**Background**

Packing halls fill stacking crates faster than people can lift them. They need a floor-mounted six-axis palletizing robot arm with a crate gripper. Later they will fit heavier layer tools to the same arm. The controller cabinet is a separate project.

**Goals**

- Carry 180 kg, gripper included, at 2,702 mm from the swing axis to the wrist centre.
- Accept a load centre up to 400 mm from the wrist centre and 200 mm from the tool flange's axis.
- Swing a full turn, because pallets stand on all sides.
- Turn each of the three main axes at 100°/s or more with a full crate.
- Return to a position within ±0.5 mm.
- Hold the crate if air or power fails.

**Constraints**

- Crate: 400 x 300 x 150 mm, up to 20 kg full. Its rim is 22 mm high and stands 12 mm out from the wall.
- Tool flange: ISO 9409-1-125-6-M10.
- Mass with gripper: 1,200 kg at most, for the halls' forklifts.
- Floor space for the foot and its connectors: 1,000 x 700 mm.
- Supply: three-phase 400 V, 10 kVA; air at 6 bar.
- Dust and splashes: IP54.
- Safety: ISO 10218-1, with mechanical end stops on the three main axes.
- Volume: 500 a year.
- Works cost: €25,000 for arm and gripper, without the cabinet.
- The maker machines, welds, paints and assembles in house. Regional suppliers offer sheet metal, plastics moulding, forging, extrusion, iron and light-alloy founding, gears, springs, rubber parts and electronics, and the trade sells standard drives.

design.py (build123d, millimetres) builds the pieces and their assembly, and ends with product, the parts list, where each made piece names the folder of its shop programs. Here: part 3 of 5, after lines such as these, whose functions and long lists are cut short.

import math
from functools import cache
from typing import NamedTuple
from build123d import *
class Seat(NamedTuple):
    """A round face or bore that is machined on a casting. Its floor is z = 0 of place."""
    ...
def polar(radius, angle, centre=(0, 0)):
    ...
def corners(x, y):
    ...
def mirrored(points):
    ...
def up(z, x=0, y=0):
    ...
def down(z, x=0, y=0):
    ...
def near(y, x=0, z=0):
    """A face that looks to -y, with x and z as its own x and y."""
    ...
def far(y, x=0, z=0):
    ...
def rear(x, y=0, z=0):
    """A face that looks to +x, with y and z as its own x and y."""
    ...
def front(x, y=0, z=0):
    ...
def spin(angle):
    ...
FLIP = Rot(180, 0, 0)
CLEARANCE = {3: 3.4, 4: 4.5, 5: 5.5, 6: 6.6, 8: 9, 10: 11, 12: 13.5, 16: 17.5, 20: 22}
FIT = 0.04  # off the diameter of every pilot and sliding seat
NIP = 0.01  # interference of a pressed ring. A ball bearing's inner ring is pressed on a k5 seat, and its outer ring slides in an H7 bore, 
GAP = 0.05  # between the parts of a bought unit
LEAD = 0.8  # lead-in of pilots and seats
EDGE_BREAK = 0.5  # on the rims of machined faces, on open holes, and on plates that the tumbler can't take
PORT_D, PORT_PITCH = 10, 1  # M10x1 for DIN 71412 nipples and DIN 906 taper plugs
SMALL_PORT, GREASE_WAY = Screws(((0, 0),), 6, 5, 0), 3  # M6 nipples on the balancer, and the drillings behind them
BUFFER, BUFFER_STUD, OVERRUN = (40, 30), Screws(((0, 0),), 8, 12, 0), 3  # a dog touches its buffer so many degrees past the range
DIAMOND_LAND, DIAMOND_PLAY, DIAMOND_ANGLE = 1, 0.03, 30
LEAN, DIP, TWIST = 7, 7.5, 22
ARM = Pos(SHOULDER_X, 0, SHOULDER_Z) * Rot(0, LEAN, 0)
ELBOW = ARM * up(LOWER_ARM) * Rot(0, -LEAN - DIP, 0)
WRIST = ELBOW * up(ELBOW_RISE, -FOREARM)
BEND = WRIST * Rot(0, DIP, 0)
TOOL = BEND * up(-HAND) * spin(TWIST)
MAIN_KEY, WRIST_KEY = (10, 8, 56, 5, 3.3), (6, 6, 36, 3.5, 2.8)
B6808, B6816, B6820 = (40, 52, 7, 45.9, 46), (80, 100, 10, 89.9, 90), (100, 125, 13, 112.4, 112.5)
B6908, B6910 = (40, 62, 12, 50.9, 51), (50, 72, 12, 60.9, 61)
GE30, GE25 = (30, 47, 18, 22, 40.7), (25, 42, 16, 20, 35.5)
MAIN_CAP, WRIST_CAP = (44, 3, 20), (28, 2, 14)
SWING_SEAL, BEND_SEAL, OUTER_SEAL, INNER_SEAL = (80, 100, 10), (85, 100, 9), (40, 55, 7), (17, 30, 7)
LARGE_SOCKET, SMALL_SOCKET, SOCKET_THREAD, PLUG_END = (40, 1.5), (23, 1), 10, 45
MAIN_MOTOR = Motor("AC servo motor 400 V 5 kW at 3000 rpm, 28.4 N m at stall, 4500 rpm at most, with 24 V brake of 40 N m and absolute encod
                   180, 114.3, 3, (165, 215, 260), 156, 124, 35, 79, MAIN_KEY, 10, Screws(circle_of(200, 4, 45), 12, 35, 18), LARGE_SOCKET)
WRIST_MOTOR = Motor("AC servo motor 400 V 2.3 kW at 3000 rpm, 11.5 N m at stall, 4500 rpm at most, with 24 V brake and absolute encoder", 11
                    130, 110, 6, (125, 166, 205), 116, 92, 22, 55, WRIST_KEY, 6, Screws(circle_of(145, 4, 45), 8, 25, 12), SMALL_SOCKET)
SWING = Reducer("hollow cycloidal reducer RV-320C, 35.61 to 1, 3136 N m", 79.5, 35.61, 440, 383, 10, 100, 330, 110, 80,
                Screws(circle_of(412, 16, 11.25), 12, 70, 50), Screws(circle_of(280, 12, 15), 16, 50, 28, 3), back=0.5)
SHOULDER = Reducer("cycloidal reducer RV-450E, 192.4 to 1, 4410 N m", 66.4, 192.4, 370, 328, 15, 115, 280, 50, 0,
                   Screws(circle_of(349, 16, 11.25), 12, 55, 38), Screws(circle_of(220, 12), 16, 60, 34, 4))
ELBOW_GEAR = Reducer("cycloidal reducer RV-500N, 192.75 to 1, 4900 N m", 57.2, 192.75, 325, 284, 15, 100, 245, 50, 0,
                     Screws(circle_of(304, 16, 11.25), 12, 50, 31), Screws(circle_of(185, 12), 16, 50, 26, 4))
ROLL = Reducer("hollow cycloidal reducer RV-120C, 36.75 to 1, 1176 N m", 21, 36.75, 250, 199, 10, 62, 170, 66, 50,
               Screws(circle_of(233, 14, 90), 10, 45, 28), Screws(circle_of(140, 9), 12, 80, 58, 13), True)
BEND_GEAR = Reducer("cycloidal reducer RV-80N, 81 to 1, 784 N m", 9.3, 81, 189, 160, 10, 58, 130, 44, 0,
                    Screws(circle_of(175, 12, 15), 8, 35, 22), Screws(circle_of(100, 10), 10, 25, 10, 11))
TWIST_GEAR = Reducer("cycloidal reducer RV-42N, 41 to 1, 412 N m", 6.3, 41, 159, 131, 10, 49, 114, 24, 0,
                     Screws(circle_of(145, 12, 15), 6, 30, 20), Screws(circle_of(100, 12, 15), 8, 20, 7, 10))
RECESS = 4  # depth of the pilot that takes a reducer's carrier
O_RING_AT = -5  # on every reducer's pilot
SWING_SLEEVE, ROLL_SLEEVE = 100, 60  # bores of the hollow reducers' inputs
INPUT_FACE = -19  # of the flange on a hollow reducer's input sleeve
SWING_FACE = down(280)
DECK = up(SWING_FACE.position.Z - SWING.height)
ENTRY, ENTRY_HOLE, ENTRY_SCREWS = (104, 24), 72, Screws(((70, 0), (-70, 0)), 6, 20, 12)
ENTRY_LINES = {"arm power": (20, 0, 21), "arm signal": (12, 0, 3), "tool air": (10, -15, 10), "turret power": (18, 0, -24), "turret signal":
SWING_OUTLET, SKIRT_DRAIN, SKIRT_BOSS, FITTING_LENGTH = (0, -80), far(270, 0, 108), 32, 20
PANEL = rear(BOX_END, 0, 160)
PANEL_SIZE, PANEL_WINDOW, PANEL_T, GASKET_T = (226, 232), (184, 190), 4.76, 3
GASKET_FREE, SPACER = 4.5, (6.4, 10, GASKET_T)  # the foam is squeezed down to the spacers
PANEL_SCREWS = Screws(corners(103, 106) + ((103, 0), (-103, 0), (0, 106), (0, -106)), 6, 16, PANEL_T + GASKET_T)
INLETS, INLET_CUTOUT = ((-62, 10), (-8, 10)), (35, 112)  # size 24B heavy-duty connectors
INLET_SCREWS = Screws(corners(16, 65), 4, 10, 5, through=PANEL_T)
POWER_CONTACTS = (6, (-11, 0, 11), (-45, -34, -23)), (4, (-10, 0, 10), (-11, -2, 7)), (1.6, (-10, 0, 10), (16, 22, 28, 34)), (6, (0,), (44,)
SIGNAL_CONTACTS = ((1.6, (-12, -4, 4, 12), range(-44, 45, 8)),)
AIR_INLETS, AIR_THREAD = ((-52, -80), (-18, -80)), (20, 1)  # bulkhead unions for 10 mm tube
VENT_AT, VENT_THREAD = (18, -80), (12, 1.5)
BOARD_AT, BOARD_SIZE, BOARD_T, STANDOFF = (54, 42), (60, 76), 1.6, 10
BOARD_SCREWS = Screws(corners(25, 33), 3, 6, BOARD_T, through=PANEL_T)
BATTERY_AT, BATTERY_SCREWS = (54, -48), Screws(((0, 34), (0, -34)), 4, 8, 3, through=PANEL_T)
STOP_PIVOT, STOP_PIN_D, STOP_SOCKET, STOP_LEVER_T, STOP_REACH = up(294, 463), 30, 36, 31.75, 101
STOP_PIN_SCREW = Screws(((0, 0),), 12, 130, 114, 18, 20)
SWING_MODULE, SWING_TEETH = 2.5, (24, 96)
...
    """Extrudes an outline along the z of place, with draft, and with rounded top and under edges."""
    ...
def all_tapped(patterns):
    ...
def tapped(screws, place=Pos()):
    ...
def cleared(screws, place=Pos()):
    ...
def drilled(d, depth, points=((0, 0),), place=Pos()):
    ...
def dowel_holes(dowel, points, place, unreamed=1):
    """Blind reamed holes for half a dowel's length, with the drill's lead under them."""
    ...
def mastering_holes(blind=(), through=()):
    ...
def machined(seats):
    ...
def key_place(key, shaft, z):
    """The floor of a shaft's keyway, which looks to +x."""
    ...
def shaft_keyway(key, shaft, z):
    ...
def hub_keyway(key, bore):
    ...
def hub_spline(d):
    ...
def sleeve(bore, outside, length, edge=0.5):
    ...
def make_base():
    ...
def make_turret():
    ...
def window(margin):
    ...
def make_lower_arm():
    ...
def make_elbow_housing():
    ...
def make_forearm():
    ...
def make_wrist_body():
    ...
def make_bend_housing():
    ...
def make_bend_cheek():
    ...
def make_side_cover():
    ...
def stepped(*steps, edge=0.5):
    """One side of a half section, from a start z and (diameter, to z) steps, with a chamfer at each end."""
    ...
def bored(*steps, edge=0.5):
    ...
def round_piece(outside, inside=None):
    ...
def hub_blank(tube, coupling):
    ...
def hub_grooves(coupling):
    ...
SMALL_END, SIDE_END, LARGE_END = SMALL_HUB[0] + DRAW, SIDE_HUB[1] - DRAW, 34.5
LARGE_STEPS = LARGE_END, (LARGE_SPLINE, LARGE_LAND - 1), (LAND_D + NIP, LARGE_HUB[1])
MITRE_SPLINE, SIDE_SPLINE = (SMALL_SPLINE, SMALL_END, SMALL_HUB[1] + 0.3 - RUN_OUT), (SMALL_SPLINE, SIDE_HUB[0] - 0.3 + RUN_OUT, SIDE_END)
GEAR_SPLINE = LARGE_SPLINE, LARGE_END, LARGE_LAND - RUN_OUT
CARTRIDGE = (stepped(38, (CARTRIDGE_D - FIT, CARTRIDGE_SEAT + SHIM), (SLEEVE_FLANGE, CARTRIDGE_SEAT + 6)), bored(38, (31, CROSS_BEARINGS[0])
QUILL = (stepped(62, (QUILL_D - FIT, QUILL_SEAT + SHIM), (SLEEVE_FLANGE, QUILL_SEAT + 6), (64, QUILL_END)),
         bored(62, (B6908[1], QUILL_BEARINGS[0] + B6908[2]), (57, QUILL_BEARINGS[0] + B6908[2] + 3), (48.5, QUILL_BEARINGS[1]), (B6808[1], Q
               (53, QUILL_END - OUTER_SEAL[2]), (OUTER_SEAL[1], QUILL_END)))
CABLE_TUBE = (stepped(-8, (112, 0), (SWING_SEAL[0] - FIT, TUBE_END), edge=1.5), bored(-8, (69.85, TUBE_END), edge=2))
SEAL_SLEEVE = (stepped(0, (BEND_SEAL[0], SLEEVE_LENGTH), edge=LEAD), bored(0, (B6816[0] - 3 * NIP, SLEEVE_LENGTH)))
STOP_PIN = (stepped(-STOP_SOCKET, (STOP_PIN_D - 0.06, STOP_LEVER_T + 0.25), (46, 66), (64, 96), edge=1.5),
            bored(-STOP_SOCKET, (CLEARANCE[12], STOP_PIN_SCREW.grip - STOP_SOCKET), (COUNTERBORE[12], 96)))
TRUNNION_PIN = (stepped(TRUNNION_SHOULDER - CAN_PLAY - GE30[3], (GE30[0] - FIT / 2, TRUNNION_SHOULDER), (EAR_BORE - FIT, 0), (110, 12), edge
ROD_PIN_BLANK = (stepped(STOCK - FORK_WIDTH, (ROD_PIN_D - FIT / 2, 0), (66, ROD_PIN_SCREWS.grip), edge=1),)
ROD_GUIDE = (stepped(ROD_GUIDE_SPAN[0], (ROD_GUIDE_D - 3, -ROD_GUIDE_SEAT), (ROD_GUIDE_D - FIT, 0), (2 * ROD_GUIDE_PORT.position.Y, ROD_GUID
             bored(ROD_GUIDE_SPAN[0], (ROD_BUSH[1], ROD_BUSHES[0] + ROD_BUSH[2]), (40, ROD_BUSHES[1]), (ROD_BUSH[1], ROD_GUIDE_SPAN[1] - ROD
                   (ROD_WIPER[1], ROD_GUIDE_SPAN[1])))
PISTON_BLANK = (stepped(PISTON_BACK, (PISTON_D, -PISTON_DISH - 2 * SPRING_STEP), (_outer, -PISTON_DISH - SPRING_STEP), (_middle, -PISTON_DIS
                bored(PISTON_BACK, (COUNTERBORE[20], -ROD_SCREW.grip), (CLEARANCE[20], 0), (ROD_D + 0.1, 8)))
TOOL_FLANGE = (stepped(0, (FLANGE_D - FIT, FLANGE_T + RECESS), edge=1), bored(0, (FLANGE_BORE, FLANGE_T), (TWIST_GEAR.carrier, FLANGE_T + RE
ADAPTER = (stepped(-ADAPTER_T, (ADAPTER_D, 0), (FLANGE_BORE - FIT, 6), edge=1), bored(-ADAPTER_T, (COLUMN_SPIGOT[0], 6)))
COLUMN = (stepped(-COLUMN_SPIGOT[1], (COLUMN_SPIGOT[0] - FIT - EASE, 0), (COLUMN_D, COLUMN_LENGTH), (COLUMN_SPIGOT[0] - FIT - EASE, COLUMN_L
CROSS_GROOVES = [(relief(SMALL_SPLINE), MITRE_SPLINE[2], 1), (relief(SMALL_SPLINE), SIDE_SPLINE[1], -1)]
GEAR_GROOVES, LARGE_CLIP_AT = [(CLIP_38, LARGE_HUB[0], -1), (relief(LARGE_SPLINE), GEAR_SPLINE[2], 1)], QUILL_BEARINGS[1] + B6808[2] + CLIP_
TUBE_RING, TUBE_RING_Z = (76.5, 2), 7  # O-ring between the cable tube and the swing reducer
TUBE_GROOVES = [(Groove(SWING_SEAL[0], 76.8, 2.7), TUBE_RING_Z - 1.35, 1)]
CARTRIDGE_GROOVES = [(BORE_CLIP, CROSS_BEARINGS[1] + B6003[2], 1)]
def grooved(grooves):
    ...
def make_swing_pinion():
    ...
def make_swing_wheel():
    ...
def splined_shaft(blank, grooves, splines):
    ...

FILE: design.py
def tube_ends(coupling):
    return coupling.end + END_PLAY, DRIVE_SPAN - coupling.end - END_PLAY


def drive_tube(tube, coupling):
    with BuildPart() as shaft:
        disc(tube[0], *tube_ends(coupling))
        disc(tube[0] - 2 * tube[1], 0, DRIVE_SPAN, mode=Mode.SUBTRACT)
    return shaft.part


def make_inner_drive_tube():
    return drive_tube(INNER_TUBE, INNER_COUPLING)


def make_outer_drive_tube():
    return drive_tube(OUTER_TUBE, OUTER_COUPLING)


def tube_hub(tube, coupling):
    with BuildPart() as hub:
        round_piece(*hub_blank(tube, coupling))
        grooved(hub_grooves(coupling))
        hub_spline(coupling.d)
    return hub.part


def make_inner_tube_hub():
    return tube_hub(INNER_TUBE, INNER_COUPLING)


def make_outer_tube_hub():
    return tube_hub(OUTER_TUBE, OUTER_COUPLING)


def cap_blank(motor, cap):
    return stepped(-cap[2], (motor.shaft - 0.1, 0), cap[:2])


def shaft_cap(motor, cap):
    with BuildPart() as piece:
        round_piece(cap_blank(motor, cap))
        drilled(CLEARANCE[motor.tip_thread], cap[1] + cap[2] + 1, place=up(cap[1]))
    return piece.part


def make_main_shaft_cap():
    return shaft_cap(MAIN_MOTOR, MAIN_CAP)


def make_wrist_shaft_cap():
    return shaft_cap(WRIST_MOTOR, WRIST_CAP)


def make_cartridge():
    with BuildPart() as cartridge:
        round_piece(*CARTRIDGE)
        grooved(CARTRIDGE_GROOVES)
        cleared(CARTRIDGE_SCREWS, up(CARTRIDGE_SEAT))
    return cartridge.part


def make_quill():
    with BuildPart() as quill:
        round_piece(*QUILL)
        cleared(QUILL_SCREWS, up(QUILL_SEAT))
    return quill.part


def make_seal_sleeve():
    with BuildPart() as track:
        round_piece(*SEAL_SLEEVE)
    return track.part


def make_cable_tube():
    with BuildPart() as tube:
        round_piece(*CABLE_TUBE)
        grooved(TUBE_GROOVES)
        cleared(TUBE_SCREWS, down(0))
    return tube.part


def make_stop_pin():
    with BuildPart() as pin:
        round_piece(*STOP_PIN)
    return pin.part


def make_trunnion_pin():
    with BuildPart() as pin:
        round_piece(*TRUNNION_PIN)
        cleared(TRUNNION_SCREWS)
    return pin.part


def make_rod_pin():
    with BuildPart() as pin:
        round_piece(*ROD_PIN_BLANK)
        cleared(ROD_PIN_SCREWS)
    return pin.part


def make_rod_guide():
    with BuildPart() as guide:
        round_piece(*ROD_GUIDE)
        cleared(ROD_GUIDE_SCREWS)
        tapped(SMALL_PORT, ROD_GUIDE_PORT)
        drilled(GREASE_WAY, 28, place=ROD_GUIDE_PORT)
    return guide.part


def make_spring_plate():
    with BuildPart() as plate:
        round_piece(*PISTON_BLANK)
    return plate.part


def make_balancer_rod():
    with BuildPart() as rod:
        disc(ROD_D, 0, ROD_LENGTH)
        for end in (down(0), up(ROD_LENGTH)):
            tapped(ROD_SCREW, end)
    return rod.part


def coil(wire, outside, coils):
    with BuildPart() as spring:
        disc(outside, 0, SPRING_LENGTH, up(SPRING_STOCK))
        disc(outside - 2 * wire, 0, SPRING_LENGTH, up(SPRING_STOCK), Mode.SUBTRACT)
    return spring.part


def make_outer_spring():
    return coil(*OUTER_SPRING)


def make_middle_spring():
    return coil(*MIDDLE_SPRING)


def make_inner_spring():
    return coil(*INNER_SPRING)


def make_tool_flange():
    with BuildPart() as flange:
        round_piece(*TOOL_FLANGE)
        cleared(TWIST_GEAR.carrier_screws, down(FLANGE_T))
        tapped(TOOL_SCREWS, down(0))
        dowel_holes(FLANGE_PIN, FLANGE_PIN_AT, down(0))
        mastering_holes(FLANGE_MARKS)
    return flange.part


def make_gripper_adapter():
    with BuildPart() as adapter:
        round_piece(*ADAPTER)
        cleared(TOOL_SCREWS, down(0))
        cleared(ADAPTER_SCREWS, up(-ADAPTER_T))
        dowel_holes(FLANGE_PIN, mirrored(FLANGE_PIN_AT), up(0))
        dowel_holes(LARGE_DOWEL, COLUMN_DOWELS, down(-ADAPTER_T))
        slab(centred(30, 50, 0), 3, ADAPTER_FLAT, mode=Mode.SUBTRACT)
        tapped(CLAMP_SCREW[HOSE_CLAMP], ADAPTER_CLAMP)
    return adapter.part


def make_gripper_column():
    with BuildPart() as column:
        round_piece(*COLUMN)
        for screws, end in ((ADAPTER_SCREWS, up(COLUMN_LENGTH)), (COLUMN_SCREWS, down(0))):
            tapped(screws, end)
            dowel_holes(LARGE_DOWEL, COLUMN_DOWELS, end, 0.1)
    return column.part


# ---------------------------------------------------------------- milled and cut pieces

WRIST_MOTOR_AT = [polar(WRIST_CENTRES, angle) for angle in WRIST_MOTOR_ANGLES]
ROD_EYE_OUTLINE = [(-EYE_R, EYE_R, EYE_R - 1), (EYE_R, EYE_R, EYE_R - 1), (EYE_R, -16, 40), (20, -EYE_SHANK), (-20, -EYE_SHANK), (-EYE_R, -16, 40)]
MOTOR_SEATS = [Seat(up(-1, *at), WRIST_MOTOR.pilot, PLATE_T + 1, lead=LEAD, sized=True) for at in WRIST_MOTOR_AT]
EYE_SHOULDER = (EYE_T - GE25[2]) / 2
EYE_SEATS = [Seat(up(EYE_SHOULDER), GE25[1] - 2 * NIP, EYE_T - EYE_SHOULDER, lead=LEAD), Seat(down(EYE_SHOULDER + 1), 37, EYE_SHOULDER + 1, lead=LEAD)]
STOP_LEVER_BORE = Seat(up(-1), STOP_PIN_D, STOP_LEVER_T + 1, lead=LEAD)
EYE_STUD = ROD_SCREW._replace(length=46, grip=23)
STOP_LEVER_OUTLINE = [(30, -30, 28), (30, 30, 28), (-20, 30, 30), (-STOP_REACH - 14, 12, 11), (-STOP_REACH - 14, -12, 11), (-20, -30, 30)]


def make_motor_plate():
    with BuildPart() as plate:
        slab(CASE_OUTLINE, PLATE_T)
        machined(MOTOR_SEATS)
        for at in WRIST_MOTOR_AT:
            tapped(WRIST_MOTOR.screws, up(PLATE_T, *at))
        cleared(PLATE_SCREWS)
        drilled(DOWEL[0], PLATE_T + 1, PLATE_DOWELS, up(PLATE_T))
        drilled(PORT_D, PLATE_T + 1, PLATE_PORTS, up(PLATE_T))
    return plate.part


def make_rod_eye():
    with BuildPart() as eye:
        slab(ROD_EYE_OUTLINE, EYE_T)
        machined(EYE_SEATS)
        tapped(EYE_STUD, near(-EYE_SHANK, 0, EYE_T / 2))
    return eye.part


def make_shoulder_stop():
    with BuildPart() as stop:
        slab(ARM_STOP_OUTLINE, ARM_STOP_T)
        cleared(ARM_STOP_SCREWS)
    return stop.part


def make_stop_lever():
    with BuildPart() as lever:
        slab(STOP_LEVER_OUTLINE, STOP_LEVER_T)
        machined([STOP_LEVER_BORE])
    return lever.part


def shim(bore, screws):
    with BuildPart() as sheet:
        disc(SLEEVE_FLANGE, 0, SHIM)
        drilled(bore + 0.5, 1, place=up(SHIM))
        cleared(screws)
    return sheet.part


def make_cartridge_shim():
    return shim(CARTRIDGE_D, CARTRIDGE_SCREWS)


def make_quill_shim():
    return shim(QUILL_D, QUILL_SCREWS)


def make_circlip_spacer():
    bore, outside, thickness = CLIP_SPACER
    with BuildPart() as spacer:
        disc(outside, 0, thickness)
        drilled(bore, thickness + 1, place=up(thickness))
    return spacer.part


def make_connector_plate():
    with BuildPart() as plate:
        with BuildSketch():
            RectangleRounded(*PANEL_SIZE, 8)
            with Locations(*INLETS):
                RectangleRounded(*INLET_CUTOUT, 3, mode=Mode.SUBTRACT)
        extrude(amount=PANEL_T)
        drilled(CLEARANCE[PANEL_SCREWS.m], 6, PANEL_SCREWS.points, up(PANEL_T))
        drilled(AIR_THREAD[0], 6, AIR_INLETS, up(PANEL_T))
        drilled(VENT_THREAD[0], 6, [VENT_AT], up(PANEL_T))
        for screws, at in PANEL_TAPS:
            tapped(screws, up(PANEL_T, *at))
    return plate.part


def make_connector_gasket():
    with BuildPart() as gasket:
        with BuildSketch():
            RectangleRounded(*PANEL_SIZE, 8)
            RectangleRounded(*PANEL_WINDOW, 12, mode=Mode.SUBTRACT)
            with Locations(*PANEL_SCREWS.points):
                Circle(SPACER[1] / 2, mode=Mode.SUBTRACT)
        extrude(amount=GASKET_FREE)
    return gasket.part


def make_battery_board():
    with BuildPart() as board:
        with BuildSketch():
            Rectangle(*BOARD_SIZE)
            with Locations(*BOARD_SCREWS.points):
                Circle(1.6, mode=Mode.SUBTRACT)
        extrude(amount=BOARD_T)
    return board.part


def make_junction_bracket():
    half, top = JUNCTION_COVER[0] / 2, JUNCTION_COVER[1] / 2
    with BuildPart() as bracket:
        slab([(-half - 4, -140, 6), (-4, -140, 6), (half, -top - 6, 10), (half, top + 44, 10), (0, top + 44, 10), (-half - 4, top, 10)], BRACKET_T)
        cleared(BRACKET_SCREWS)
        tapped(TURRET_BOX_SCREWS._replace(through=BRACKET_T), up(BRACKET_T))
    return bracket.part


def make_junction_cover():
    half, t = JUNCTION_COVER[1] / 2, COVER_T
    with BuildPart() as cover:
        slab([(-half, -COVER_LIP), (-half, t, 2 * t), (half, t, 2 * t), (half, -COVER_LIP), (half - t, -COVER_LIP), (half - t, 0, t), (t - half, 0, t), (t - half, -COVER_LIP)],
             JUNCTION_COVER[0], rear(-JUNCTION_COVER[0] / 2))
        cleared(TURRET_BOX_SCREWS)
    return cover.part


def make_top_plate():
    with BuildPart() as plate:
        with BuildSketch():
            RectangleRounded(*TOP_PLATE, 10)
            with Locations(*corners(78, 62)):
                RectangleRounded(44, 90, 16, mode=Mode.SUBTRACT)
        extrude(amount=THIN_PLATE)
        chamfer(plate.edges().filter_by(Plane.XY), EDGE_BREAK)
        cleared(COLUMN_SCREWS)
        drilled(COLUMN_SPIGOT[0], THIN_PLATE + 1, place=up(THIN_PLATE))
        drilled(LARGE_DOWEL[0], THIN_PLATE + 1, COLUMN_DOWELS, up(THIN_PLATE))
        for screws, dowels, place in FRAME_JOINTS:
            cleared(screws, place)
            drilled(DOWEL[0], THIN_PLATE + 1, dowels, place * up(THIN_PLATE))
        tapped(FOOT_SCREWS, up(-FRAME_Z) * VALVE_FOOT)
    return plate.part


POST_OUTLINE = [(-POST[0] / 2, 0), (-POST[0] / 2, -POST[1], 6), (POST[0] / 2, -POST[1], 6), (POST[0] / 2, 0)]
SPINE_OUTLINE = [(-SPINE[0] / 2, 0), (-SPINE[0] / 2, -SPINE[1], 10), (SPINE[0] / 2, -SPINE[1], 10), (SPINE[0] / 2, 0), (40, 0), (40, -80, 20), (-40, -80, 20), (-40, 0)]


def make_gripper_post():
    with BuildPart() as post:
        slab(POST_OUTLINE, THICK_PLATE)
        drilled(GUIDE_D + 0.03, POST[0] + 1, place=rear(POST[0] / 2, GUIDE_Z - FRAME_Z, THICK_PLATE / 2))
        dowel_holes(DOWEL, POST_DOWELS, SEATING_EDGE, 0.1)
        all_tapped(POST_TAPS)
    return post.part


def make_gripper_spine():
    with BuildPart() as spine:
        slab(SPINE_OUTLINE, THICK_PLATE)
        dowel_holes(DOWEL, SPINE_DOWELS, SEATING_EDGE, 0.1)
        all_tapped(SPINE_TAPS)
    return spine.part


def make_gripper_guard():
    with BuildPart() as guard:
        slab(centred(*GUARD, 8), GUARD_T)
        cleared(GUARD_SCREWS)
    return guard.part


def make_guide_rod():
    with BuildPart() as rod:
        Cylinder(GUIDE_D / 2, GUIDE_LENGTH)
    return rod.part


def make_jaw_plate():
    with BuildPart() as plate:
        slab(oblong(-JAW_HALF, JAW_HALF, *JAW_Z, 0), THIN_PLATE)
        chamfer(plate.edges().filter_by(Plane.XY), EDGE_BREAK)
        cleared(YOKE_SCREWS, Pos(0, CYLINDER_Z))
        all_tapped(JAW_TAPS)
    return plate.part


def make_jaw_lever():
    with BuildPart() as lever:
        with BuildSketch():
            add(outline(LEVER_OUTLINE))
            for x, z, length, width in LEVER_WINDOWS:
                with Locations((x, z)):
                    SlotOverall(length, width, rotation=90, mode=Mode.SUBTRACT)
        extrude(amount=THICK_PLATE)
        cleared(LEVER_SCREWS)
        cleared(HOOK_SCREWS)
        drilled(GUIDE_BUSH[1], 30, place=GUIDE_MOUTH)
    return lever.part


def make_jaw_hook():
    with BuildPart() as hook:
        slab(HOOK_OUTLINE, THIN_PLATE)
        tapped(HOOK_SCREWS, up(THIN_PLATE))
    return hook.part


def make_valve_bracket():
    (width, foot, height), t = VALVE_BRACKET, VALVE_T
    with BuildPart() as bracket:
        slab([(foot, 0), (foot, t), (t, t, t), (t, height), (0, height), (0, 0, 2 * t)], width, rear(-width / 2))
        cleared(FOOT_SCREWS)
        tapped(VALVE_SCREWS, VALVE_FACE)
    return bracket.part


# ---------------------------------------------------------------- bought units

def ring(bore, outside, length, edge=0.3):
    with BuildPart() as part:
        turned(sleeve(bore, outside, length, edge))
    return part.part


def outer_ring(bearing):
    return ring(bearing[4], bearing[1], bearing[2])


def inner_ring(bearing):
    return ring(bearing[0], bearing[3], bearing[2], 0.1)


def raced(half, bearing):
    """A thin-section ring with its ball track. The balls ride with the inner ring."""
    inside = half is inner_ring
    with BuildPart() as part:
        add(half(bearing))
        with Locations(up(bearing[2] / 2)):
            Torus(bearing[4] / 2, bearing[2] / 4 - GAP * inside, mode=Mode.ADD if inside else Mode.SUBTRACT)
    return part.part


@cache
def screw(m, length):
    head, key = {3: (5.5, 2.5), 4: (7, 3), 5: (8.5, 4), 6: (10, 5), 8: (13, 6), 10: (16, 8), 12: (18, 10), 16: (24, 14), 20: (30, 17)}[m]
    with BuildPart() as part:
        turned([(0, -length), (m / 2 - 0.5, -length), (m / 2, 0.5 - length), (m / 2, 0), (head / 2, 0), (head / 2, 0.9 * m), (head / 2 - 0.1 * m, m), (0, m)])
        with BuildSketch(Plane.XY.offset(m)):
            RegularPolygon(key / 2, 6, major_radius=False)
        extrude(amount=-0.55 * m, mode=Mode.SUBTRACT)
    return part.part


def pin(d, length):
    with BuildPart() as part:
        round_piece(stepped(0, (d, length), edge=0.6))
    return part.part

def diamond_pin(d, length):
    """Its shank lies under z = 0, and the lands of its head look along y."""
    head = d - DIAMOND_PLAY
    land = DIAMOND_LAND / 2, math.sqrt(head ** 2 - DIAMOND_LAND ** 2) / 2
    waist, beyond = (land[0] + land[1] * math.tan(math.radians(DIAMOND_ANGLE)), 0), polar(DIAMOND_LAND / 2, 90 + DIAMOND_ANGLE, land)
    with BuildPart() as part:
        round_piece(stepped(-length / 2, (d + 2 * NIP, 0), (head, length / 2), edge=0.6))
        for side in (0, 180):
            slab([waist, *mirrored([beyond, (d, d)]), (d, d), beyond], length, spin(side), mode=Mode.SUBTRACT)
    return part.part


def stud(d, length, key=0):
    with BuildPart() as part:
        round_piece(stepped(-length, (d, 0)))
        if key:
            with BuildSketch():
                RegularPolygon(key / 2, 6, major_radius=False)
            extrude(amount=-key, mode=Mode.SUBTRACT)
    return part.part


def parallel_key(key):
    with BuildPart() as part:
        with BuildSketch():
            SlotOverall(key[2], key[0])
        extrude(amount=key[1])
    return part.part


def circlip(clip):
    inner, across = clip.groove / 2, clip.gap / 2 + clip.hole
    with BuildPart() as part:
        with BuildSketch() as flat:
            with Locations((0, 0.2 * clip.back)):
                Circle(inner + 0.8 * clip.back)
            with Locations((-across, -0.6 * inner), (across, -0.6 * inner)):
                Rectangle(2 * clip.hole, inner + clip.lug, align=(Align.CENTER, Align.MAX))
            Circle(inner + clip.lug, mode=Mode.INTERSECT)
            Circle(inner, mode=Mode.SUBTRACT)
            Rectangle(clip.gap, inner + 2 * clip.lug, align=(Align.CENTER, Align.MAX), mode=Mode.SUBTRACT)
            fillet(flat.vertices(), 0.15 * clip.back)
            below = math.sqrt((inner + clip.lug - clip.hole) ** 2 - across ** 2)
            with Locations((-across, -below), (across, -below)):
                Circle(clip.hole / 2, mode=Mode.SUBTRACT)
        extrude(amount=clip.thickness)
    return part.part


def bore_circlip(clip):
    outer, across = clip.groove / 2, clip.gap / 2 + clip.hole
    reach = outer - clip.lug + clip.hole
    turn = math.asin(across / reach)
    with BuildPart() as part:
        with BuildSketch() as flat:
            Circle(outer + clip.back)
            with Locations((0, -0.2 * clip.back)):
                Circle(outer - 0.8 * clip.back, mode=Mode.SUBTRACT)
            with Locations(spin(math.degrees(turn)) * Pos(-clip.gap / 4, -outer)):
                Rectangle(2 * clip.hole + clip.gap / 2, 2 * clip.lug)
            mirror(about=Plane.YZ)
            Circle(outer, mode=Mode.INTERSECT)
            Rectangle(clip.gap, 2 * outer, align=(Align.CENTER, Align.MAX), mode=Mode.SUBTRACT)
            fillet(flat.vertices(), 0.2 * clip.back)
            with Locations(*[(side * across, -reach * math.cos(turn)) for side in (-1, 1)]):
                Circle(clip.hole / 2, mode=Mode.SUBTRACT)
        extrude(amount=clip.thickness)
    return part.part


def motor_stator(motor):
    half, end = motor.square / 2 - 1, motor.ends[0]
    with BuildPart() as stator:
        slab(centred(motor.square, motor.square, motor.square / 9), motor.screws.grip, down(0))
        disc(motor.pilot - FIT, 0, motor.pilot_length)
        for z0, z1, across in ((0, 44, half), (44, end - 24, half - 2), (end - 24, end, half)):  # end shields and laminations
            with BuildSketch(Plane(down(-z0))):
                RegularPolygon(across, 8, major_radius=False, rotation=22.5)
            extrude(amount=z1 - z0)
        for place, (d, _) in sockets(motor):
            slab(centred(d + 5, d + 5, 5), d + 14, rear(half - 3, 0, place.position.Z), edge=3)
            disc(d, -d / 2, SOCKET_THREAD, place)
        turned([(0, 9), (motor.shaft / 2 + 3, 9), (motor.shaft / 2 + 3, -24), (half / 2, -24), (half / 2, 16 - end), (10, 16 - end), (10, -end), (0, -end)], mode=Mode.SUBTRACT)
        cleared(motor.screws, down(0))
    return stator.part


def sockets(motor):
    """Where the threads of the power and the encoder socket begin."""
    return [(near(-size[0] / 2 - 3.5, (motor.square + size[0]) / 2 + 7.5, z - motor.ends[0]), size)
            for size, z in ((motor.power_socket, 38.5 + motor.power_socket[0] / 2), (SMALL_SOCKET, 16))]


def shaft_key_at(motor):
    return motor.shaft_length - motor.key[2] / 2 - 4


def motor_rotor(motor):
    r, core, end = motor.shaft / 2, (motor.square / 2 - 1) / 2 - 0.6, motor.ends[0]
    with BuildPart() as rotor:
        turned([(0, motor.shaft_length), (r - 1, motor.shaft_length), (r - FIT / 2, motor.shaft_length - 1), (r - FIT / 2, motor.pilot_length + 2), (r + 3 - GAP, motor.pilot_length + 2),
                (r + 3 - GAP, -24 - GAP), (core, -24 - GAP), (core, 16 + GAP - end), (10 - GAP, 16 + GAP - end), (10 - GAP, -motor.ends[1] - 12), (0, -motor.ends[1] - 12)])
        shaft_keyway(motor.key, motor.shaft, shaft_key_at(motor))
        drilled(motor.tip_thread, 24, place=up(motor.shaft_length))
    return rotor.part


def motor_brake(motor):
    with BuildPart() as brake:
        turned([(10, -motor.ends[0]), (motor.brake / 2, -motor.ends[0]), (motor.brake / 2 - 1, -motor.ends[1], 8), (10, -motor.ends[1])])
    return brake.part


def motor_encoder(motor):
    start, end, r = -motor.ends[1], -motor.ends[2], motor.encoder / 2
    with BuildPart() as encoder:
        turned([(0, start - 14), (10, start - 14), (10, start), (r + 4, start), (r + 4, start - 5), (r, start - 5), (r - 3, end, 14), (0, end)])
    return encoder.part


def motor_plug(socket):
    r = socket[0] / 2
    with BuildPart() as plug:
        turned([(0, SOCKET_THREAD), (r, SOCKET_THREAD), (r, 0), (r + 2.5, 0), (r + 2.5, 17), (r + 0.5, 18), (r + 0.5, 35), (r - 2.5, PLUG_END), (0, PLUG_END)])
    return plug.part


def reducer_case(unit):
    r, pilot, flange, top = unit.carrier / 2, (unit.pilot - FIT) / 2, unit.case_screws.grip, unit.height - RECESS - 3
    with BuildPart() as case:
        turned([(r + GAP, -unit.pilot_length), (pilot - 1, -unit.pilot_length), (pilot, 1 - unit.pilot_length), (pilot, -7), (pilot - 2.4, -7), (pilot - 2.4, -3), (pilot, -3),
                (pilot, 0), (unit.od / 2, 0), (unit.od / 2, flange), (pilot, flange), (pilot, top, 2), (r + GAP, top),
                (r + GAP, top - 8), (r + 5, top - 8), (r + 5, 2), (r + GAP, 2)])
        cleared(unit.case_screws)
    return case.part


def carrier_thread(unit):
    return unit.carrier_screws.thread + 2


def reducer_carrier(unit):
    r, hole, start, top = (unit.carrier - FIT) / 2, unit.input / 2 + GAP, unit.back, unit.height - RECESS - 11 - GAP
    with BuildPart() as carrier:
        turned([(hole, start), (r, start), (r, 2 + GAP), (r + 5 - GAP, 2 + GAP), (r + 5 - GAP, top), (r, top), (r, unit.height - 0.5), (r - 0.5, unit.height),
                (unit.bore / 2, unit.height), (unit.bore / 2, unit.height - 14), (hole, unit.height - 14), (hole, 20), (hole + 3, 20), (hole + 3, 10), (hole, 10)])
        if unit.through_bolted:
            cleared(unit.carrier_screws, down(unit.height))
        else:
            drilled(unit.carrier_screws.m, carrier_thread(unit), unit.carrier_screws.points, up(unit.height))
        if unit is SWING:
            drilled(TUBE_SCREWS.m, 11, TUBE_SCREWS.points, up(unit.height))
            for d, depth in ((PORT_D, 10), (8, unit.height)):
                drilled(d, depth, (SWING_OUTLET,), up(unit.height))
    return carrier.part


def journal(unit, start):
    """The outside of an input that runs in bearings inside its reducer."""
    r, end = unit.input / 2, unit.height - 15
    return [(r, start), (r, 10 + GAP), (r + 3, 10 + GAP), (r + 3, 20 - GAP), (r, 20 - GAP), (r, end)]


def input_sleeve(unit, bore, flange, screws):
    with BuildPart() as part:
        turned([(bore / 2, INPUT_FACE), (flange / 2, INPUT_FACE), (flange / 2, -9), *journal(unit, -9), (bore / 2, unit.height - 15)])
        drilled(screws.m, 10.5, screws.points, down(INPUT_FACE))
    return part.part


def input_gear():
    start, end = MAIN_MOTOR.pilot_length + 2, SWING_PINION[2]
    with BuildPart() as gear:
        round_piece(stepped(start, (SHOULDER.input, end)), bored(start, (MAIN_MOTOR.shaft, end)))
        hub_keyway(MAIN_KEY, MAIN_MOTOR.shaft)
    return gear.part


def bend_input():
    with BuildPart() as shaft:
        round_piece(journal(BEND_GEAR, LARGE_HUB[1] - BEND_FACE.position.Y))
        with BuildPart(mode=Mode.PRIVATE) as end:
            splined_shaft([stepped(*LARGE_STEPS, (BEND_GEAR.input, LARGE_HUB[1] + 2))], GEAR_GROOVES, [GEAR_SPLINE])
        add(up(-BEND_FACE.position.Y) * end.part)
    return shaft.part


TWIST_APEX = TWIST_FACE.position.Z + LAY


def twist_input():
    with BuildPart() as shaft:
        round_piece(journal(TWIST_GEAR, TWIST_APEX + SMALL_HUB[1]))
        with BuildPart(mode=Mode.PRIVATE) as end:
            splined_shaft([stepped(SMALL_END, (SMALL_SPLINE, SMALL_HUB[1] + 2))], CROSS_GROOVES[:1], [MITRE_SPLINE])
            drilled(END_SCREW.m, 11, place=down(SMALL_END))
        add(up(TWIST_APEX) * end.part)
    return shaft.part


def o_ring(unit):
    return cord_ring(unit.pilot - 5, 3)


def cord_ring(bore, cord):
    with BuildPart() as part:
        Torus((bore + cord) / 2, cord / 2)
    return part.part


def lip_seal(shaft, outside, width):
    """Its back lies on z = 0, and its open side looks to the grease."""
    r0, r1, t = shaft / 2, outside / 2, (outside - shaft) / 20
    with BuildPart() as seal:
        turned([(r0 + t, 0), (r1, 0), (r1, width), (r1 - 2 * t, width), (r1 - 2 * t, 0.2 * width), (r0 + 3 * t, 0.2 * width), (r0 + 3 * t, 0.8 * width),
                (r0 + t, 0.8 * width), (r0, 0.7 * width), (r0, 0.6 * width), (r0 + t, 0.4 * width)])
    return seal.part


def needle_bearing(shaft, outside, width):
    return ring(shaft + 0.03, outside, width)


def spherical_seat(bearing):
    _, outside, width, _, sphere = bearing
    with BuildPart() as part:
        round_piece(stepped(-width / 2, (outside, width / 2)))
        Sphere(sphere / 2 + GAP / 2, mode=Mode.SUBTRACT)
    return part.part


def spherical_ball(bearing):
    bore, outside, _, width, sphere = bearing
    with BuildPart() as part:
        Sphere(sphere / 2)
        turned(oblong(bore / 2, outside / 2, -width / 2, width / 2, 0), mode=Mode.INTERSECT)
    return part.part


def buffer():
    with BuildPart() as part:
        turned([(0, -BUFFER_STUD.length), (BUFFER_STUD.m / 2, -BUFFER_STUD.length), (BUFFER_STUD.m / 2, 0), (BUFFER[0] / 2, 0), (BUFFER[0] / 2, BUFFER[1], 4), (0, BUFFER[1])])
    return part.part


def window_trim():
    with BuildPart() as trim:
        slab(window(0), WINDOW_RIM, down(0))
        slab(window(5), 3, edge=2)
        slab(window(1), 3, down(-WINDOW_RIM), edge=1)
        slab(window(-3), WINDOW_RIM + 10, down(5), mode=Mode.SUBTRACT)
        fillet(trim.edges(Select.LAST).filter_by(Plane.XY), 2)
    return trim.part


def hexagon(across, z0, z1, mode=Mode.ADD):
    with BuildSketch() as shape:
        RegularPolygon(across / 2, 6, major_radius=False)
    slab(shape.sketch, z1 - z0, up(z0), mode=mode)


def grease_nipple(d):
    with BuildPart() as nipple:
        turned([(0, -5.5), (d / 2 - 0.6, -5.5), (d / 2, -4.9), (d / 2, 3), (2.9, 3), (2.45, 4.4), (2.45, 5.8), (3.25, 6.8), (3.25, 7.9), (1.6, 10.5), (0, 10.5)])
        with BuildSketch():
            RegularPolygon((d + 1) / 2, 6, major_radius=False, rotation=30)
        extrude(amount=3)
        disc(2.5, -5.5, 3, mode=Mode.SUBTRACT)
    return nipple.part


def taper_plug(d, length):
    with BuildPart() as plug:
        round_piece(stepped(-length, (d, 0)))
        hexagon(d / 2, -length / 2, 0, Mode.SUBTRACT)
    return plug.part


def air_fitting():
    r = AIR_THREAD[0] / 2
    with BuildPart() as fitting:
        turned([(5, -33), (8, -33), (8, -30), (r, -30), (r, 9), (8, 9), (8, 12), (5, 12)])
        hexagon(24, 0, 6)
        disc(10, -1, 7, mode=Mode.SUBTRACT)
    return fitting.part


def tube_fitting():
    with BuildPart() as fitting:
        round_piece(stepped(-8, (PORT_D, 0), (16, FITTING_LENGTH)))
        hexagon(17, 0, 12)
        disc(7, -9, FITTING_LENGTH + 1, mode=Mode.SUBTRACT)
    return fitting.part


def vent_plug():
    with BuildPart() as vent:
        round_piece(stepped(-8, (VENT_THREAD[0], 0), (16, 7), edge=1))
        hexagon(17, 0, 4)
        disc(7, -9, 2, mode=Mode.SUBTRACT)
    return vent.part


def air_outlet():
    with BuildPart() as outlet:
        slab(centred(24, 50, 3), OUTLET_SCREWS.grip)
        disc(16, -13, 0, OUTLET_PORT)
        round_piece(stepped(18, (18, 30), (22, 48)), bored(18, (12, 48)))  # the coupling
        cleared(OUTLET_SCREWS)
    return outlet.part


def cable_entry():
    with BuildPart() as entry:
        with BuildSketch():
            Circle(ENTRY[0] / 2)
            SlotCenterToCenter(2 * ENTRY_SCREWS.points[0][0], 20)
        extrude(amount=ENTRY_SCREWS.grip)
        turned([(0, 0), (42, 0), (40, ENTRY[1], 3), (0, ENTRY[1])])
        for d, *p in ENTRY_LINES.values():
            drilled(d, ENTRY[1] + 1, (p,), up(ENTRY[1]))
        cleared(ENTRY_SCREWS)
    return entry.part


def standoff():
    with BuildPart() as part:
        hexagon(5.5, 0, STANDOFF)
        disc(3, -4.5, 0)
        drilled(3, 6, place=up(STANDOFF))
    return part.part


def rubber_plug(d, bore=0):
    """Its two barbs take up the scatter of a cast hole."""
    r = d / 2
    with BuildPart() as plug:
        turned([(0, 3), (r + 4, 3, 2), (r + 4, 0), (r, 0), (r, -3), (r + 1, -3), (r, -7), (r + 1, -7), (r - 1, -13), (r - 4, -13), (r - 4, 0), (0, 0)])
        if bore:
            disc(bore, -1, 4, mode=Mode.SUBTRACT)
    return plug.part


def earth_lug():
    with BuildPart() as lug:
        disc(10, 0, EARTH_SCREW.grip)
        slab(oblong(0, 10, -2.4, 2.4, 0), EARTH_SCREW.grip)
        turned(sleeve(3.6, 5.6, 6, 0.2), rear(9, 0, 2.85))
        cleared(EARTH_SCREW)
    return lug.part


def inlet(contacts):
    with BuildPart() as housing:
        slab(centred(43, 140, 4), INLET_SCREWS.grip)
        slab(centred(43, 118, 5), 29, edge=2)
        slab(centred(INLET_CUTOUT[0] - 1, INLET_CUTOUT[1] - 2, 3), 20, down(0))
        for y in (36, -36):  # latches
            slab(centred(50, 16, 3), 14, up(12, 0, y))
        slab([(-17, -52), (17, -52), (17, 46), (11, 52), (-17, 52)], 16, up(14), mode=Mode.SUBTRACT)  # keyed by one corner
        for d, columns, rows in contacts:
            drilled(d, 8, [(x, y) for x in columns for y in rows], up(14))
        cleared(INLET_SCREWS)
    return housing.part


def battery():
    with BuildPart() as pack:
        slab(centred(30, 80, 5), BATTERY_SCREWS.grip)
        slab(centred(30, 56, 3), 30, edge=2)
        cleared(BATTERY_SCREWS)
    return pack.part


def junction_box(box, screws):
    width, length, height = box.size
    with BuildPart() as part:
        slab(centred(width, length, 4), height - 4.5)
        slab(centred(width - 1, length - 1, 3.5), height - 2)
        slab(centred(width, length, 4), 4, up(height - 4), edge=2)  # lid
        for d, place in box.glands.values():
            across, reach = GLANDS[d]
            with BuildPart(mode=Mode.PRIVATE) as gland:
                turned([(0, -1), (across / 2 - 1, -1), (across / 2 - 1, reach, 2), (0, reach)])
                for z0, z1 in ((0, 4), (reach - 12, reach - 4)):
                    hexagon(across, z0, z1)
                for bore, x in (HARNESS_INSERT if d == HARNESS_CLAMP else {d: 0}).items():
                    disc(bore, -1, reach, Pos(x, 0), Mode.SUBTRACT)
            add(place * gland.part)
        cleared(screws)
    return part.part


def cable_clamp(bore):
    r = bore / 2
    with BuildPart() as clamp:
        disc(bore + 6, -10, 10, far(0, 0, r + 3))
        slab(oblong(0, r + 19, -10, 10, 3), CLAMP_SCREW[bore].grip)
        disc(bore, -11, 11, far(0, 0, r + 3), Mode.SUBTRACT)
        cleared(CLAMP_SCREW[bore])
    return clamp.part


def retractor():
    """The conduit runs from its anchor at the nose, round a sprung sheave, and out at the nose again."""
    (nose, tail, half), t = RETRACTOR, RETRACTOR_SCREWS.grip
    with BuildPart() as unit:
        slab(oblong(nose, tail, -half, half, 10), t, edge=2)
        slab(oblong(nose + 20, SHEAVE_AT + half, 3 - half, half - 3, 7), t - 6, up(3), mode=Mode.SUBTRACT)
        turned([(0, 2), *stepped(2, (2 * SHEAVE_R + 16, 9), (2 * SHEAVE_R - 16, t - 9), (2 * SHEAVE_R + 16, t - 2)), (0, t - 2)], Pos(SHEAVE_AT, 0))
        disc(22, nose + 10, SHEAVE_AT, RETRACTOR_MIDDLE * rear(0))  # spring on its guide rod
        for d, place in RETRACTOR_PORTS.values():
            turned([(0, -2), (d / 2 + 6, -2), (d / 2 + 6, PORT_LENGTH, 3), (0, PORT_LENGTH)], RETRACTOR_MIDDLE * place)
        d, place = RETRACTOR_PORTS["conduit"]
        turned([(0, -21), (d / 2, -21), (d / 2, 8, 30), (d / 2 + 3, PORT_LENGTH + 1), (0, PORT_LENGTH + 1)], RETRACTOR_MIDDLE * place, Mode.SUBTRACT)
        cleared(RETRACTOR_SCREWS)
    return unit.part


YOKE_FACE = JAW_X - THICK_PLATE / 2 - SPINE_X


def cylinder_body():
    with BuildPart() as body:
        slab(centred(*CYLINDER[:2], 5), CYLINDER[2])
        turned([(0, 60), (25, 60), (25, 76 + JAW_STROKE), (10, 76 + JAW_STROKE), (10, 130), (0, 130)], mode=Mode.SUBTRACT)
        drilled(20, CYLINDER[2] - 4, ((55, 0), (-55, 0)), up(CYLINDER[2]))
        cleared(CYLINDER_SCREWS)
    return body.part


def cylinder_yoke():
    with BuildPart() as yoke:
        slab(centred(CYLINDER[0] - 2, CYLINDER[1] - 4, 5), 16, up(YOKE_FACE - 16))
        turned([(0, 60), (25 - GAP, 60), (25 - GAP, 76), (10 - GAP, 76), (10 - GAP, YOKE_FACE - 1), (0, YOKE_FACE - 1)])
        for x in (55, -55):
            disc(20 - 2 * GAP, 10, YOKE_FACE - 1, Pos(x, 0))
        drilled(YOKE_SCREWS.m, 17, YOKE_SCREWS.points, up(YOKE_FACE))
        drilled(14, 17, CYLINDER_SCREWS.points, up(YOKE_FACE))
    return yoke.part


def valve():
    with BuildPart() as body:
        slab(centred(34, 70, 2), VALVE_SCREWS.grip)
        slab(centred(28, 150, 3), VALVE_SCREWS.grip - 2)
        for y in (58, -58):  # coil plugs
            slab(centred(24, 26, 3), 40, Pos(0, y), edge=2)
        cleared(VALVE_SCREWS)
    return body.part


def crate_sensor():
    with BuildPart() as sensor:
        slab(centred(40, 20, 2), SENSOR_SCREWS.grip)
        disc(7, 0, 15, far(0, 0, SENSOR_SCREWS.grip / 2))  # cable sleeve
        cleared(SENSOR_SCREWS)
    return sensor.part


def crate():
    width, length, height = CRATE
    with BuildPart() as box:
        slab(centred(width - 24, length - 24, 10), height)
        slab(centred(width, length, 12), CRATE_RIM, up(height - CRATE_RIM), under=1)
        slab(centred(width - 8, length - 8, 12), 10)
        for x in (-125, -85, 85, 125):
            slab(centred(6, length - 6, 1), height - 4, up(2, x))
        for y in (-182, -125, -45, 45, 125, 182):
            slab(centred(width - 6, 6, 1), height - 4, up(2, 0, y))
        slab(centred(100, length - 4, 3), 16, up(height - CRATE_RIM - 14))
        slab(centred(width - 29, length - 29, 8), height, up(3), mode=Mode.SUBTRACT)
    return box.part


# ---------------------------------------------------------------- places

def meshed(angle, teeth, wheel_teeth):
    """The turn of a pinion that stands at an angle round a wheel whose tooth lies at +x."""
    return spin(angle + 180 + 180 / teeth + angle * wheel_teeth / teeth)


REDUCERS = {"Swing": (SWING, SWING_FACE), "Shoulder": (SHOULDER, SHOULDER_FACE), "Elbow": (ELBOW_GEAR, ELBOW * ELBOW_FACE),
            "Roll": (ROLL, ELBOW * ROLL_FACE), "Bend": (BEND_GEAR, WRIST * BEND_FACE), "Twist": (TWIST_GEAR, BEND * TWIST_FACE)}
# Output faces, looking out of the reducers
OUTPUTS = {"Swing": DECK * FLIP, "Shoulder": ARM * ARM_LOW_FACE * FLIP, "Elbow": ARM * ARM_TOP_FACE * FLIP,
           "Roll": ELBOW * FOREARM_ROOT, "Bend": BEND * CHEEK_FACE * up(RECESS), "Twist": TOOL * down(FLANGE_T)}
CASES = {name: place for name, (unit, place) in REDUCERS.items()}
CARRIERS = {name: OUTPUTS[name] * up(-unit.height) for name, (unit, place) in REDUCERS.items()}
MOTOR_PLATE = ELBOW * CASE_FACE
MAIN_MOTORS = [SWING_MOTOR_FACE * FLIP * spin(180), SHOULDER_MOTOR_FACE * FLIP * spin(90), ELBOW * ELBOW_MOTOR_FACE * FLIP * spin(90)]
MAIN_ROTORS = [SWING_MOTOR_FACE * meshed(-90, *SWING_TEETH) * FLIP, *MAIN_MOTORS[1:]]
WRIST_MOTORS = [MOTOR_PLATE * up(PLATE_T, *at) * spin(sockets) * FLIP for at, sockets in zip(WRIST_MOTOR_AT, (180, 180, 270))]
WRIST_ROTORS = [MOTOR_PLATE * up(PLATE_T, *at) * meshed(angle, *teeth) * FLIP
                for at, angle, teeth in zip(WRIST_MOTOR_AT, WRIST_MOTOR_ANGLES, (ROLL_TEETH, WRIST_TEETH, WRIST_TEETH))]
PLUGS = [place * socket for motor, places in ((MAIN_MOTOR, MAIN_MOTORS), (WRIST_MOTOR, WRIST_MOTORS)) for place in places for socket, _ in sockets(motor)]
# Wrist shafts, each from its apex
NOSE, TAIL = WRIST * rear(0), WRIST * front(DRIVE_SPAN)
BEND_INPUT = WRIST * far(0) * spin(180 / LARGE_MITRE)
CROSS_TURN = 180 / SMALL_MITRE
LAY_TURN = 180 / SIDE_TEETH - CROSS_TURN - DIP
CROSS, LAYSHAFT = WRIST * near(0) * spin(CROSS_TURN), BEND * near(0, 0, -LAY) * spin(LAY_TURN)
TWIST_INPUT = BEND * down(-LAY) * spin(180 / SMALL_MITRE - LAY_TURN)
STUBS, SIDE_SHAFTS, CARTRIDGES = (NOSE, TAIL), (CROSS, LAYSHAFT), (WRIST * near(0), BEND * near(0, 0, -LAY))
MITRE_BEARING, *QUILL_PLACES = (place * up(z) for place in STUBS for z in QUILL_BEARINGS)
GEAR_ENDS = [place * down(SMALL_HUB[0]) for place in (*STUBS, *SIDE_SHAFTS, TWIST_INPUT)] + [place * up(SIDE_HUB[1]) for place in SIDE_SHAFTS]
PLATE_IN, PLATE_OUT = PANEL * up(GASKET_T), PANEL * up(GASKET_T + PANEL_T)
BOARD, BATTERY = PLATE_IN * down(-STANDOFF, *BOARD_AT), PLATE_IN * down(0, *BATTERY_AT)
BOXES = JUNCTION * up(BRACKET_T), ELBOW * ELBOW_BLOCK
CLAMPS = TURRET_CLAMP, *[ARM * place for place in ARM_CLAMPS], ELBOW * WAY_CLAMP
HOSE_CLAMPS, DRESS_PACK = (TOOL * ADAPTER_CLAMP, ELBOW * ELBOW_CLAMP), ELBOW * RETRACTOR_PAD
DRAIN_FITTINGS = OUTPUTS["Swing"] * Pos(*SWING_OUTLET), SKIRT_DRAIN * down(-SKIRT_BOSS)
BUFFERS = *SHOULDER_BUFFERS, *[ELBOW * place for place in ELBOW_BUFFERS]
CAN_FRONT, EYE = BALANCER * up(CAN_NOSE), ROD_EYE * near(EYE_T / 2)
TRUNNIONS = [BALANCER * face * TRUNNION_CENTRE for face in CAN_BOSSES]
EARTHS = PLATE_IN * down(0, *PANEL_EARTH) * spin(-90), BASE_EARTH, ARM * ARM_EARTH
SIDE_COVER = BEND * COVER_FACE
NIPPLES, DRAINS = ([TURRET_PORTS[2 * k][0], TURRET_PORTS[2 * k + 1][0], ELBOW * ELBOW_PORTS[k][0], MOTOR_PLATE * up(PLATE_T, *PLATE_PORTS[k]),
                    SIDE_COVER * up(COVER_HEIGHT, *COVER_PORTS[k])] for k in (0, 1))
HALVES = TOOL, TOOL * spin(180)
# Pinned joints: the face of the piece that holds the pins, and the places of the dowel and the diamond pin
PINNED = [(MOTOR_PLATE, PLATE_DOWELS), *[(TOOL * place * up(FRAME_Z), dowels) for _, dowels, place in FRAME_JOINTS]]
LARGE_PINNED = (BEND * CHEEK_FACE, CHEEK_DOWELS), (TOOL * up(-ADAPTER_T), COLUMN_DOWELS), (TOOL * down(DECK_TOP), COLUMN_DOWELS)
POST_BACKS = [half * near(-JAW_HALF) for half in HALVES]
CYLINDERS = [half * rear(THICK_PLATE / 2 + side * SPINE_X, 0, CYLINDER_Z) for half, side in zip(HALVES, (1, -1))]
LEVERS = [half * near(y) for half in HALVES for y in (-JAW_HALF, JAW_HALF + THICK_PLATE)]
HOOKS = [half * near(y) for half in HALVES for y in (THIN_PLATE - JAW_HALF, JAW_HALF)]


def at(places, piece):
    return [place * piece for place in places]


def screwed(screws, *places):
    return at([place * up(screws.grip, *p) for place in places for p in screws.points], screw(screws.m, screws.length))


def dowels_in(pinned, size):
    return at([face * up(-size[1] / 2, *points[0]) for face, points in pinned], pin(*size))


def diamond_pins_in(pinned, size):
    return at([face * Plane(b, Vector(b) - Vector(a), (0, 0, 1)).location for face, (a, b) in pinned], diamond_pin(*size))


def lever_screws(screws):
    return [s for half in HALVES for s in screwed(screws, half * near(-JAW_HALF)) + screwed(screws._replace(points=mirrored(screws.points)), half * far(JAW_HALF))]


if __name__ == "__main__":
    assembly = Compound(children=[
        Location() * make_base(),  # Base-1
        Location() * make_turret(),  # Turret-1
        ARM * make_lower_arm(),  # Lower arm-1
        ELBOW * make_elbow_housing(),  # Elbow housing-1
        OUTPUTS["Roll"] * make_forearm(),  # Forearm-1
        WRIST * make_wrist_body(),  # Wrist body-1
        BEND * make_bend_housing(),  # Bend housing-1
        BEND * CHEEK_FACE * make_bend_cheek(),  # Bend cheek-1
        SIDE_COVER * make_side_cover(),  # Side cover-1
        TOOL * make_tool_flange(),  # Tool flange-1
        *screwed(WRIST_SCREWS, OUTPUTS["Roll"] * down(TUBE_LENGTH)),  # Wrist screw
        *screwed(CHEEK_SCREWS, BEND * CHEEK_FACE),  # Cheek screw
        *screwed(COVER_SCREWS, SIDE_COVER),  # Cover screw
        *dowels_in(PINNED, DOWEL),  # Dowel
        *diamond_pins_in(PINNED, DOWEL),  # Diamond pin
        *dowels_in(LARGE_PINNED, LARGE_DOWEL),  # Large dowel
        *diamond_pins_in(LARGE_PINNED, LARGE_DOWEL),  # Large diamond pin
        *at(NIPPLES, grease_nipple(PORT_D)),  # Grease nipple
        CAN_FRONT * ROD_GUIDE_PORT * grease_nipple(SMALL_PORT.m),  # Small grease nipple-1
        *at(BUFFERS, buffer()),  # Buffer
        *at([*DRAINS, WRIST * HEAD_PORT, BEND * HAND_PORT, SKIRT_DRAIN], taper_plug(PORT_D, 8)),  # Drain plug
        *at(DRAIN_FITTINGS, tube_fitting()),  # Drain fitting

        PANEL * make_connector_gasket(),  # Connector gasket-1
        *at([PANEL * Pos(*p) for p in PANEL_SCREWS.points], ring(*SPACER)),  # Panel spacer
        PLATE_IN * make_connector_plate(),  # Connector plate-1
        *screwed(PANEL_SCREWS, PANEL),  # Panel screw
        PLATE_OUT * Pos(*INLETS[0]) * inlet(POWER_CONTACTS),  # Power connector-1
        PLATE_OUT * Pos(*INLETS[1]) * inlet(SIGNAL_CONTACTS),  # Signal connector-1
        *screwed(INLET_SCREWS, *[PLATE_OUT * Pos(*p) for p in INLETS]),  # Connector screw

        *at([PLATE_OUT * Pos(*p) for p in AIR_INLETS], air_fitting()),  # Air fitting
        PLATE_OUT * Pos(*VENT_AT) * vent_plug(),  # Vent plug-1
        *at(ENTRIES, cable_entry()),  # Cable entry
        *screwed(ENTRY_SCREWS, *ENTRIES),  # Entry screw
        AIR_OUTLET * air_outlet(),  # Air outlet-1
        *screwed(OUTLET_SCREWS, AIR_OUTLET),  # Outlet screw
        BOARD * make_battery_board(),  # Battery board-1
        *at([BOARD * up(-STANDOFF, *p) for p in BOARD_SCREWS.points], standoff()),  # Standoff
        *screwed(BOARD_SCREWS, BOARD),  # Board screw
        BATTERY * battery(),  # Battery pack-1
        *screwed(BATTERY_SCREWS, BATTERY),  # Battery screw
        STOP_PIVOT * make_stop_lever(),  # Stop lever-1
        STOP_PIVOT * make_stop_pin(),  # Stop pin-1
        *screwed(STOP_PIN_SCREW, STOP_PIVOT * up(-STOP_SOCKET)),  # Stop pin screw
        DECK * make_cable_tube(),  # Cable tube-1
        DECK * up(TUBE_RING_Z) * cord_ring(*TUBE_RING),  # Tube O-ring-1
        *screwed(TUBE_SCREWS, OUTPUTS["Swing"]),  # Tube screw

        CASES["Swing"] * reducer_case(SWING),  # Swing reducer case-1
        CARRIERS["Swing"] * reducer_carrier(SWING),  # Swing reducer carrier-1
        CASES["Swing"] * up(O_RING_AT) * o_ring(SWING),  # Swing O-ring-1
        *screwed(SWING.case_screws, CASES["Swing"]),  # Swing case screw
        *screwed(SWING.carrier_screws, OUTPUTS["Swing"]),  # Swing carrier screw
        CASES["Shoulder"] * reducer_case(SHOULDER),  # Shoulder reducer case-1
        CARRIERS["Shoulder"] * reducer_carrier(SHOULDER),  # Shoulder reducer carrier-1
        CASES["Shoulder"] * up(O_RING_AT) * o_ring(SHOULDER),  # Shoulder O-ring-1
        *screwed(SHOULDER.case_screws, CASES["Shoulder"]),  # Shoulder case screw
        *screwed(SHOULDER.carrier_screws, OUTPUTS["Shoulder"]),  # Shoulder carrier screw
        CASES["Elbow"] * reducer_case(ELBOW_GEAR),  # Elbow reducer case-1
        CARRIERS["Elbow"] * reducer_carrier(ELBOW_GEAR),  # Elbow reducer carrier-1
        CASES["Elbow"] * up(O_RING_AT) * o_ring(ELBOW_GEAR),  # Elbow O-ring-1
        *screwed(ELBOW_GEAR.case_screws, CASES["Elbow"]),  # Elbow case screw
        *screwed(ELBOW_GEAR.carrier_screws, OUTPUTS["Elbow"]),  # Elbow carrier screw
        CASES["Roll"] * reducer_case(ROLL),  # Roll reducer case-1
        CARRIERS["Roll"] * reducer_carrier(ROLL),  # Roll reducer carrier-1
        CASES["Roll"] * up(O_RING_AT) * o_ring(ROLL),  # Roll O-ring-1
        *screwed(ROLL.case_screws, CASES["Roll"]),  # Roll case screw
        *screwed(ROLL.carrier_screws, OUTPUTS["Roll"] * FLIP),  # Roll carrier screw
        CASES["Bend"] * reducer_case(BEND_GEAR),  # Bend reducer case-1
        CARRIERS["Bend"] * reducer_carrier(BEND_GEAR),  # Bend reducer carrier-1
        CASES["Bend"] * up(O_RING_AT) * o_ring(BEND_GEAR),  # Bend O-ring-1
        *screwed(BEND_GEAR.case_screws, CASES["Bend"]),  # Bend case screw
        *screwed(BEND_GEAR.carrier_screws, OUTPUTS["Bend"]),  # Bend carrier screw
        CASES["Twist"] * reducer_case(TWIST_GEAR),  # Twist reducer case-1
        CARRIERS["Twist"] * reducer_carrier(TWIST_GEAR),  # Twist reducer carrier-1
        CASES["Twist"] * up(O_RING_AT) * o_ring(TWIST_GEAR),  # Twist O-ring-1
        *screwed(TWIST_GEAR.case_screws, CASES["Twist"]),  # Twist case screw
        *screwed(TWIST_GEAR.carrier_screws, OUTPUTS["Twist"]),  # Twist carrier screw
        SWING_FACE * input_sleeve(SWING, SWING_SLEEVE, 170, SWING_WHEEL_SCREWS),  # Swing reducer input-1
        MAIN_ROTORS[1] * input_gear(),  # Shoulder reducer input-1
        MAIN_ROTORS[2] * input_gear(),  # Elbow reducer input-1
        CASES["Roll"] * input_sleeve(ROLL, ROLL_SLEEVE, 96, ROLL_WHEEL_SCREWS),  # Roll reducer input-1
        BEND_INPUT * up(BEND_FACE.position.Y) * bend_input(),  # Bend reducer input-1
        TWIST_INPUT * up(-TWIST_APEX) * twist_input(),  # Twist reducer input-1

        *at(MAIN_MOTORS, motor_stator(MAIN_MOTOR)),  # Main motor stator
        *at(MAIN_ROTORS, motor_rotor(MAIN_MOTOR)),  # Main motor rotor
        *at(MAIN_MOTORS, motor_brake(MAIN_MOTOR)),  # Main motor brake
        *at(MAIN_MOTORS, motor_encoder(MAIN_MOTOR)),  # Main motor encoder
        *screwed(MAIN_MOTOR.screws, *[place * FLIP for place in MAIN_MOTORS]),  # Main motor screw
        *at([place * key_place(MAIN_KEY, MAIN_MOTOR.shaft, shaft_key_at(MAIN_MOTOR)) for place in MAIN_ROTORS], parallel_key(MAIN_KEY)),  # Main shaft key
        *at([place * up(SWING_PINION[2]) for place in MAIN_ROTORS], make_main_shaft_cap()),  # Main shaft cap
        *at([place * up(SWING_PINION[2] + MAIN_CAP[1]) for place in MAIN_ROTORS], screw(10, 60)),  # Main shaft screw
        *at(WRIST_MOTORS, motor_stator(WRIST_MOTOR)),  # Wrist motor stator
        *at(WRIST_ROTORS, motor_rotor(WRIST_MOTOR)),  # Wrist motor rotor
        *at(WRIST_MOTORS, motor_brake(WRIST_MOTOR)),  # Wrist motor brake
        *at(WRIST_MOTORS, motor_encoder(WRIST_MOTOR)),  # Wrist motor encoder
        *screwed(WRIST_MOTOR.screws, *[place * FLIP for place in WRIST_MOTORS]),  # Wrist motor screw
        *at([place * key_place(WRIST_KEY, WRIST_MOTOR.shaft, shaft_key_at(WRIST_MOTOR)) for place in WRIST_ROTORS], parallel_key(WRIST_KEY)),  # Wrist shaft key
        *at([place * up(span[2]) for place, span in zip(WRIST_ROTORS, (ROLL_PINION, BEND_PINION, TWIST_PINION))], make_wrist_shaft_cap()),  # Wrist shaft cap
        WRIST_ROTORS[0] * up(ROLL_PINION[2] + WRIST_CAP[1]) * screw(6, 70),  # Long pinion screw-1
        *at([place * up(BEND_PINION[2] + WRIST_CAP[1]) for place in WRIST_ROTORS[1:]], screw(6, 30)),  # Pinion screw
        *at(PLUGS[:6:2], motor_plug(LARGE_SOCKET)),  # Power plug
        *at(PLUGS[1:6:2] + PLUGS[6:], motor_plug(SMALL_SOCKET)),  # Motor plug

        SWING_FACE * down(INPUT_FACE) * make_swing_wheel(),  # Swing wheel-1
        *screwed(SWING_WHEEL_SCREWS, SWING_FACE * down(INPUT_FACE)),  # Swing wheel screw
        MAIN_ROTORS[0] * make_swing_pinion(),  # Swing pinion-1
        up(SWING_BEARING_Z) * raced(outer_ring, B6820),  # Swing bearing outer-1
        up(SWING_BEARING_Z) * raced(inner_ring, B6820),  # Swing bearing inner-1
        MAIN_ROTORS[0] * up(PINION_BEARING) * raced(outer_ring, B6910),  # Pinion bearing outer-1
        MAIN_ROTORS[0] * up(PINION_BEARING) * raced(inner_ring, B6910),  # Pinion bearing inner-1
        down(SWING_SEAL_Z + SWING_SEAL[2]) * lip_seal(*SWING_SEAL),  # Swing seal-1
        JUNCTION * make_junction_bracket(),  # Junction bracket-1
        *screwed(BRACKET_SCREWS, JUNCTION),  # Bracket screw
        BOXES[0] * junction_box(TURRET_BOX, TURRET_BOX_SCREWS),  # Turret junction box-1
        BOXES[0] * up(TURRET_BOX.size[2]) * make_junction_cover(),  # Junction cover-1
        *screwed(TURRET_BOX_SCREWS, BOXES[0] * up(COVER_T)),  # Turret box screw
        BOXES[1] * junction_box(ELBOW_BOX, ELBOW_BOX_SCREWS),  # Elbow junction box-1
        *screwed(ELBOW_BOX_SCREWS, BOXES[1]),  # Elbow box screw
        *at(CLAMPS, cable_clamp(HARNESS_CLAMP)),  # Harness clamp
        *at(HOSE_CLAMPS, cable_clamp(HOSE_CLAMP)),  # Hose clamp
        DRESS_PACK * retractor(),  # Conduit retractor-1
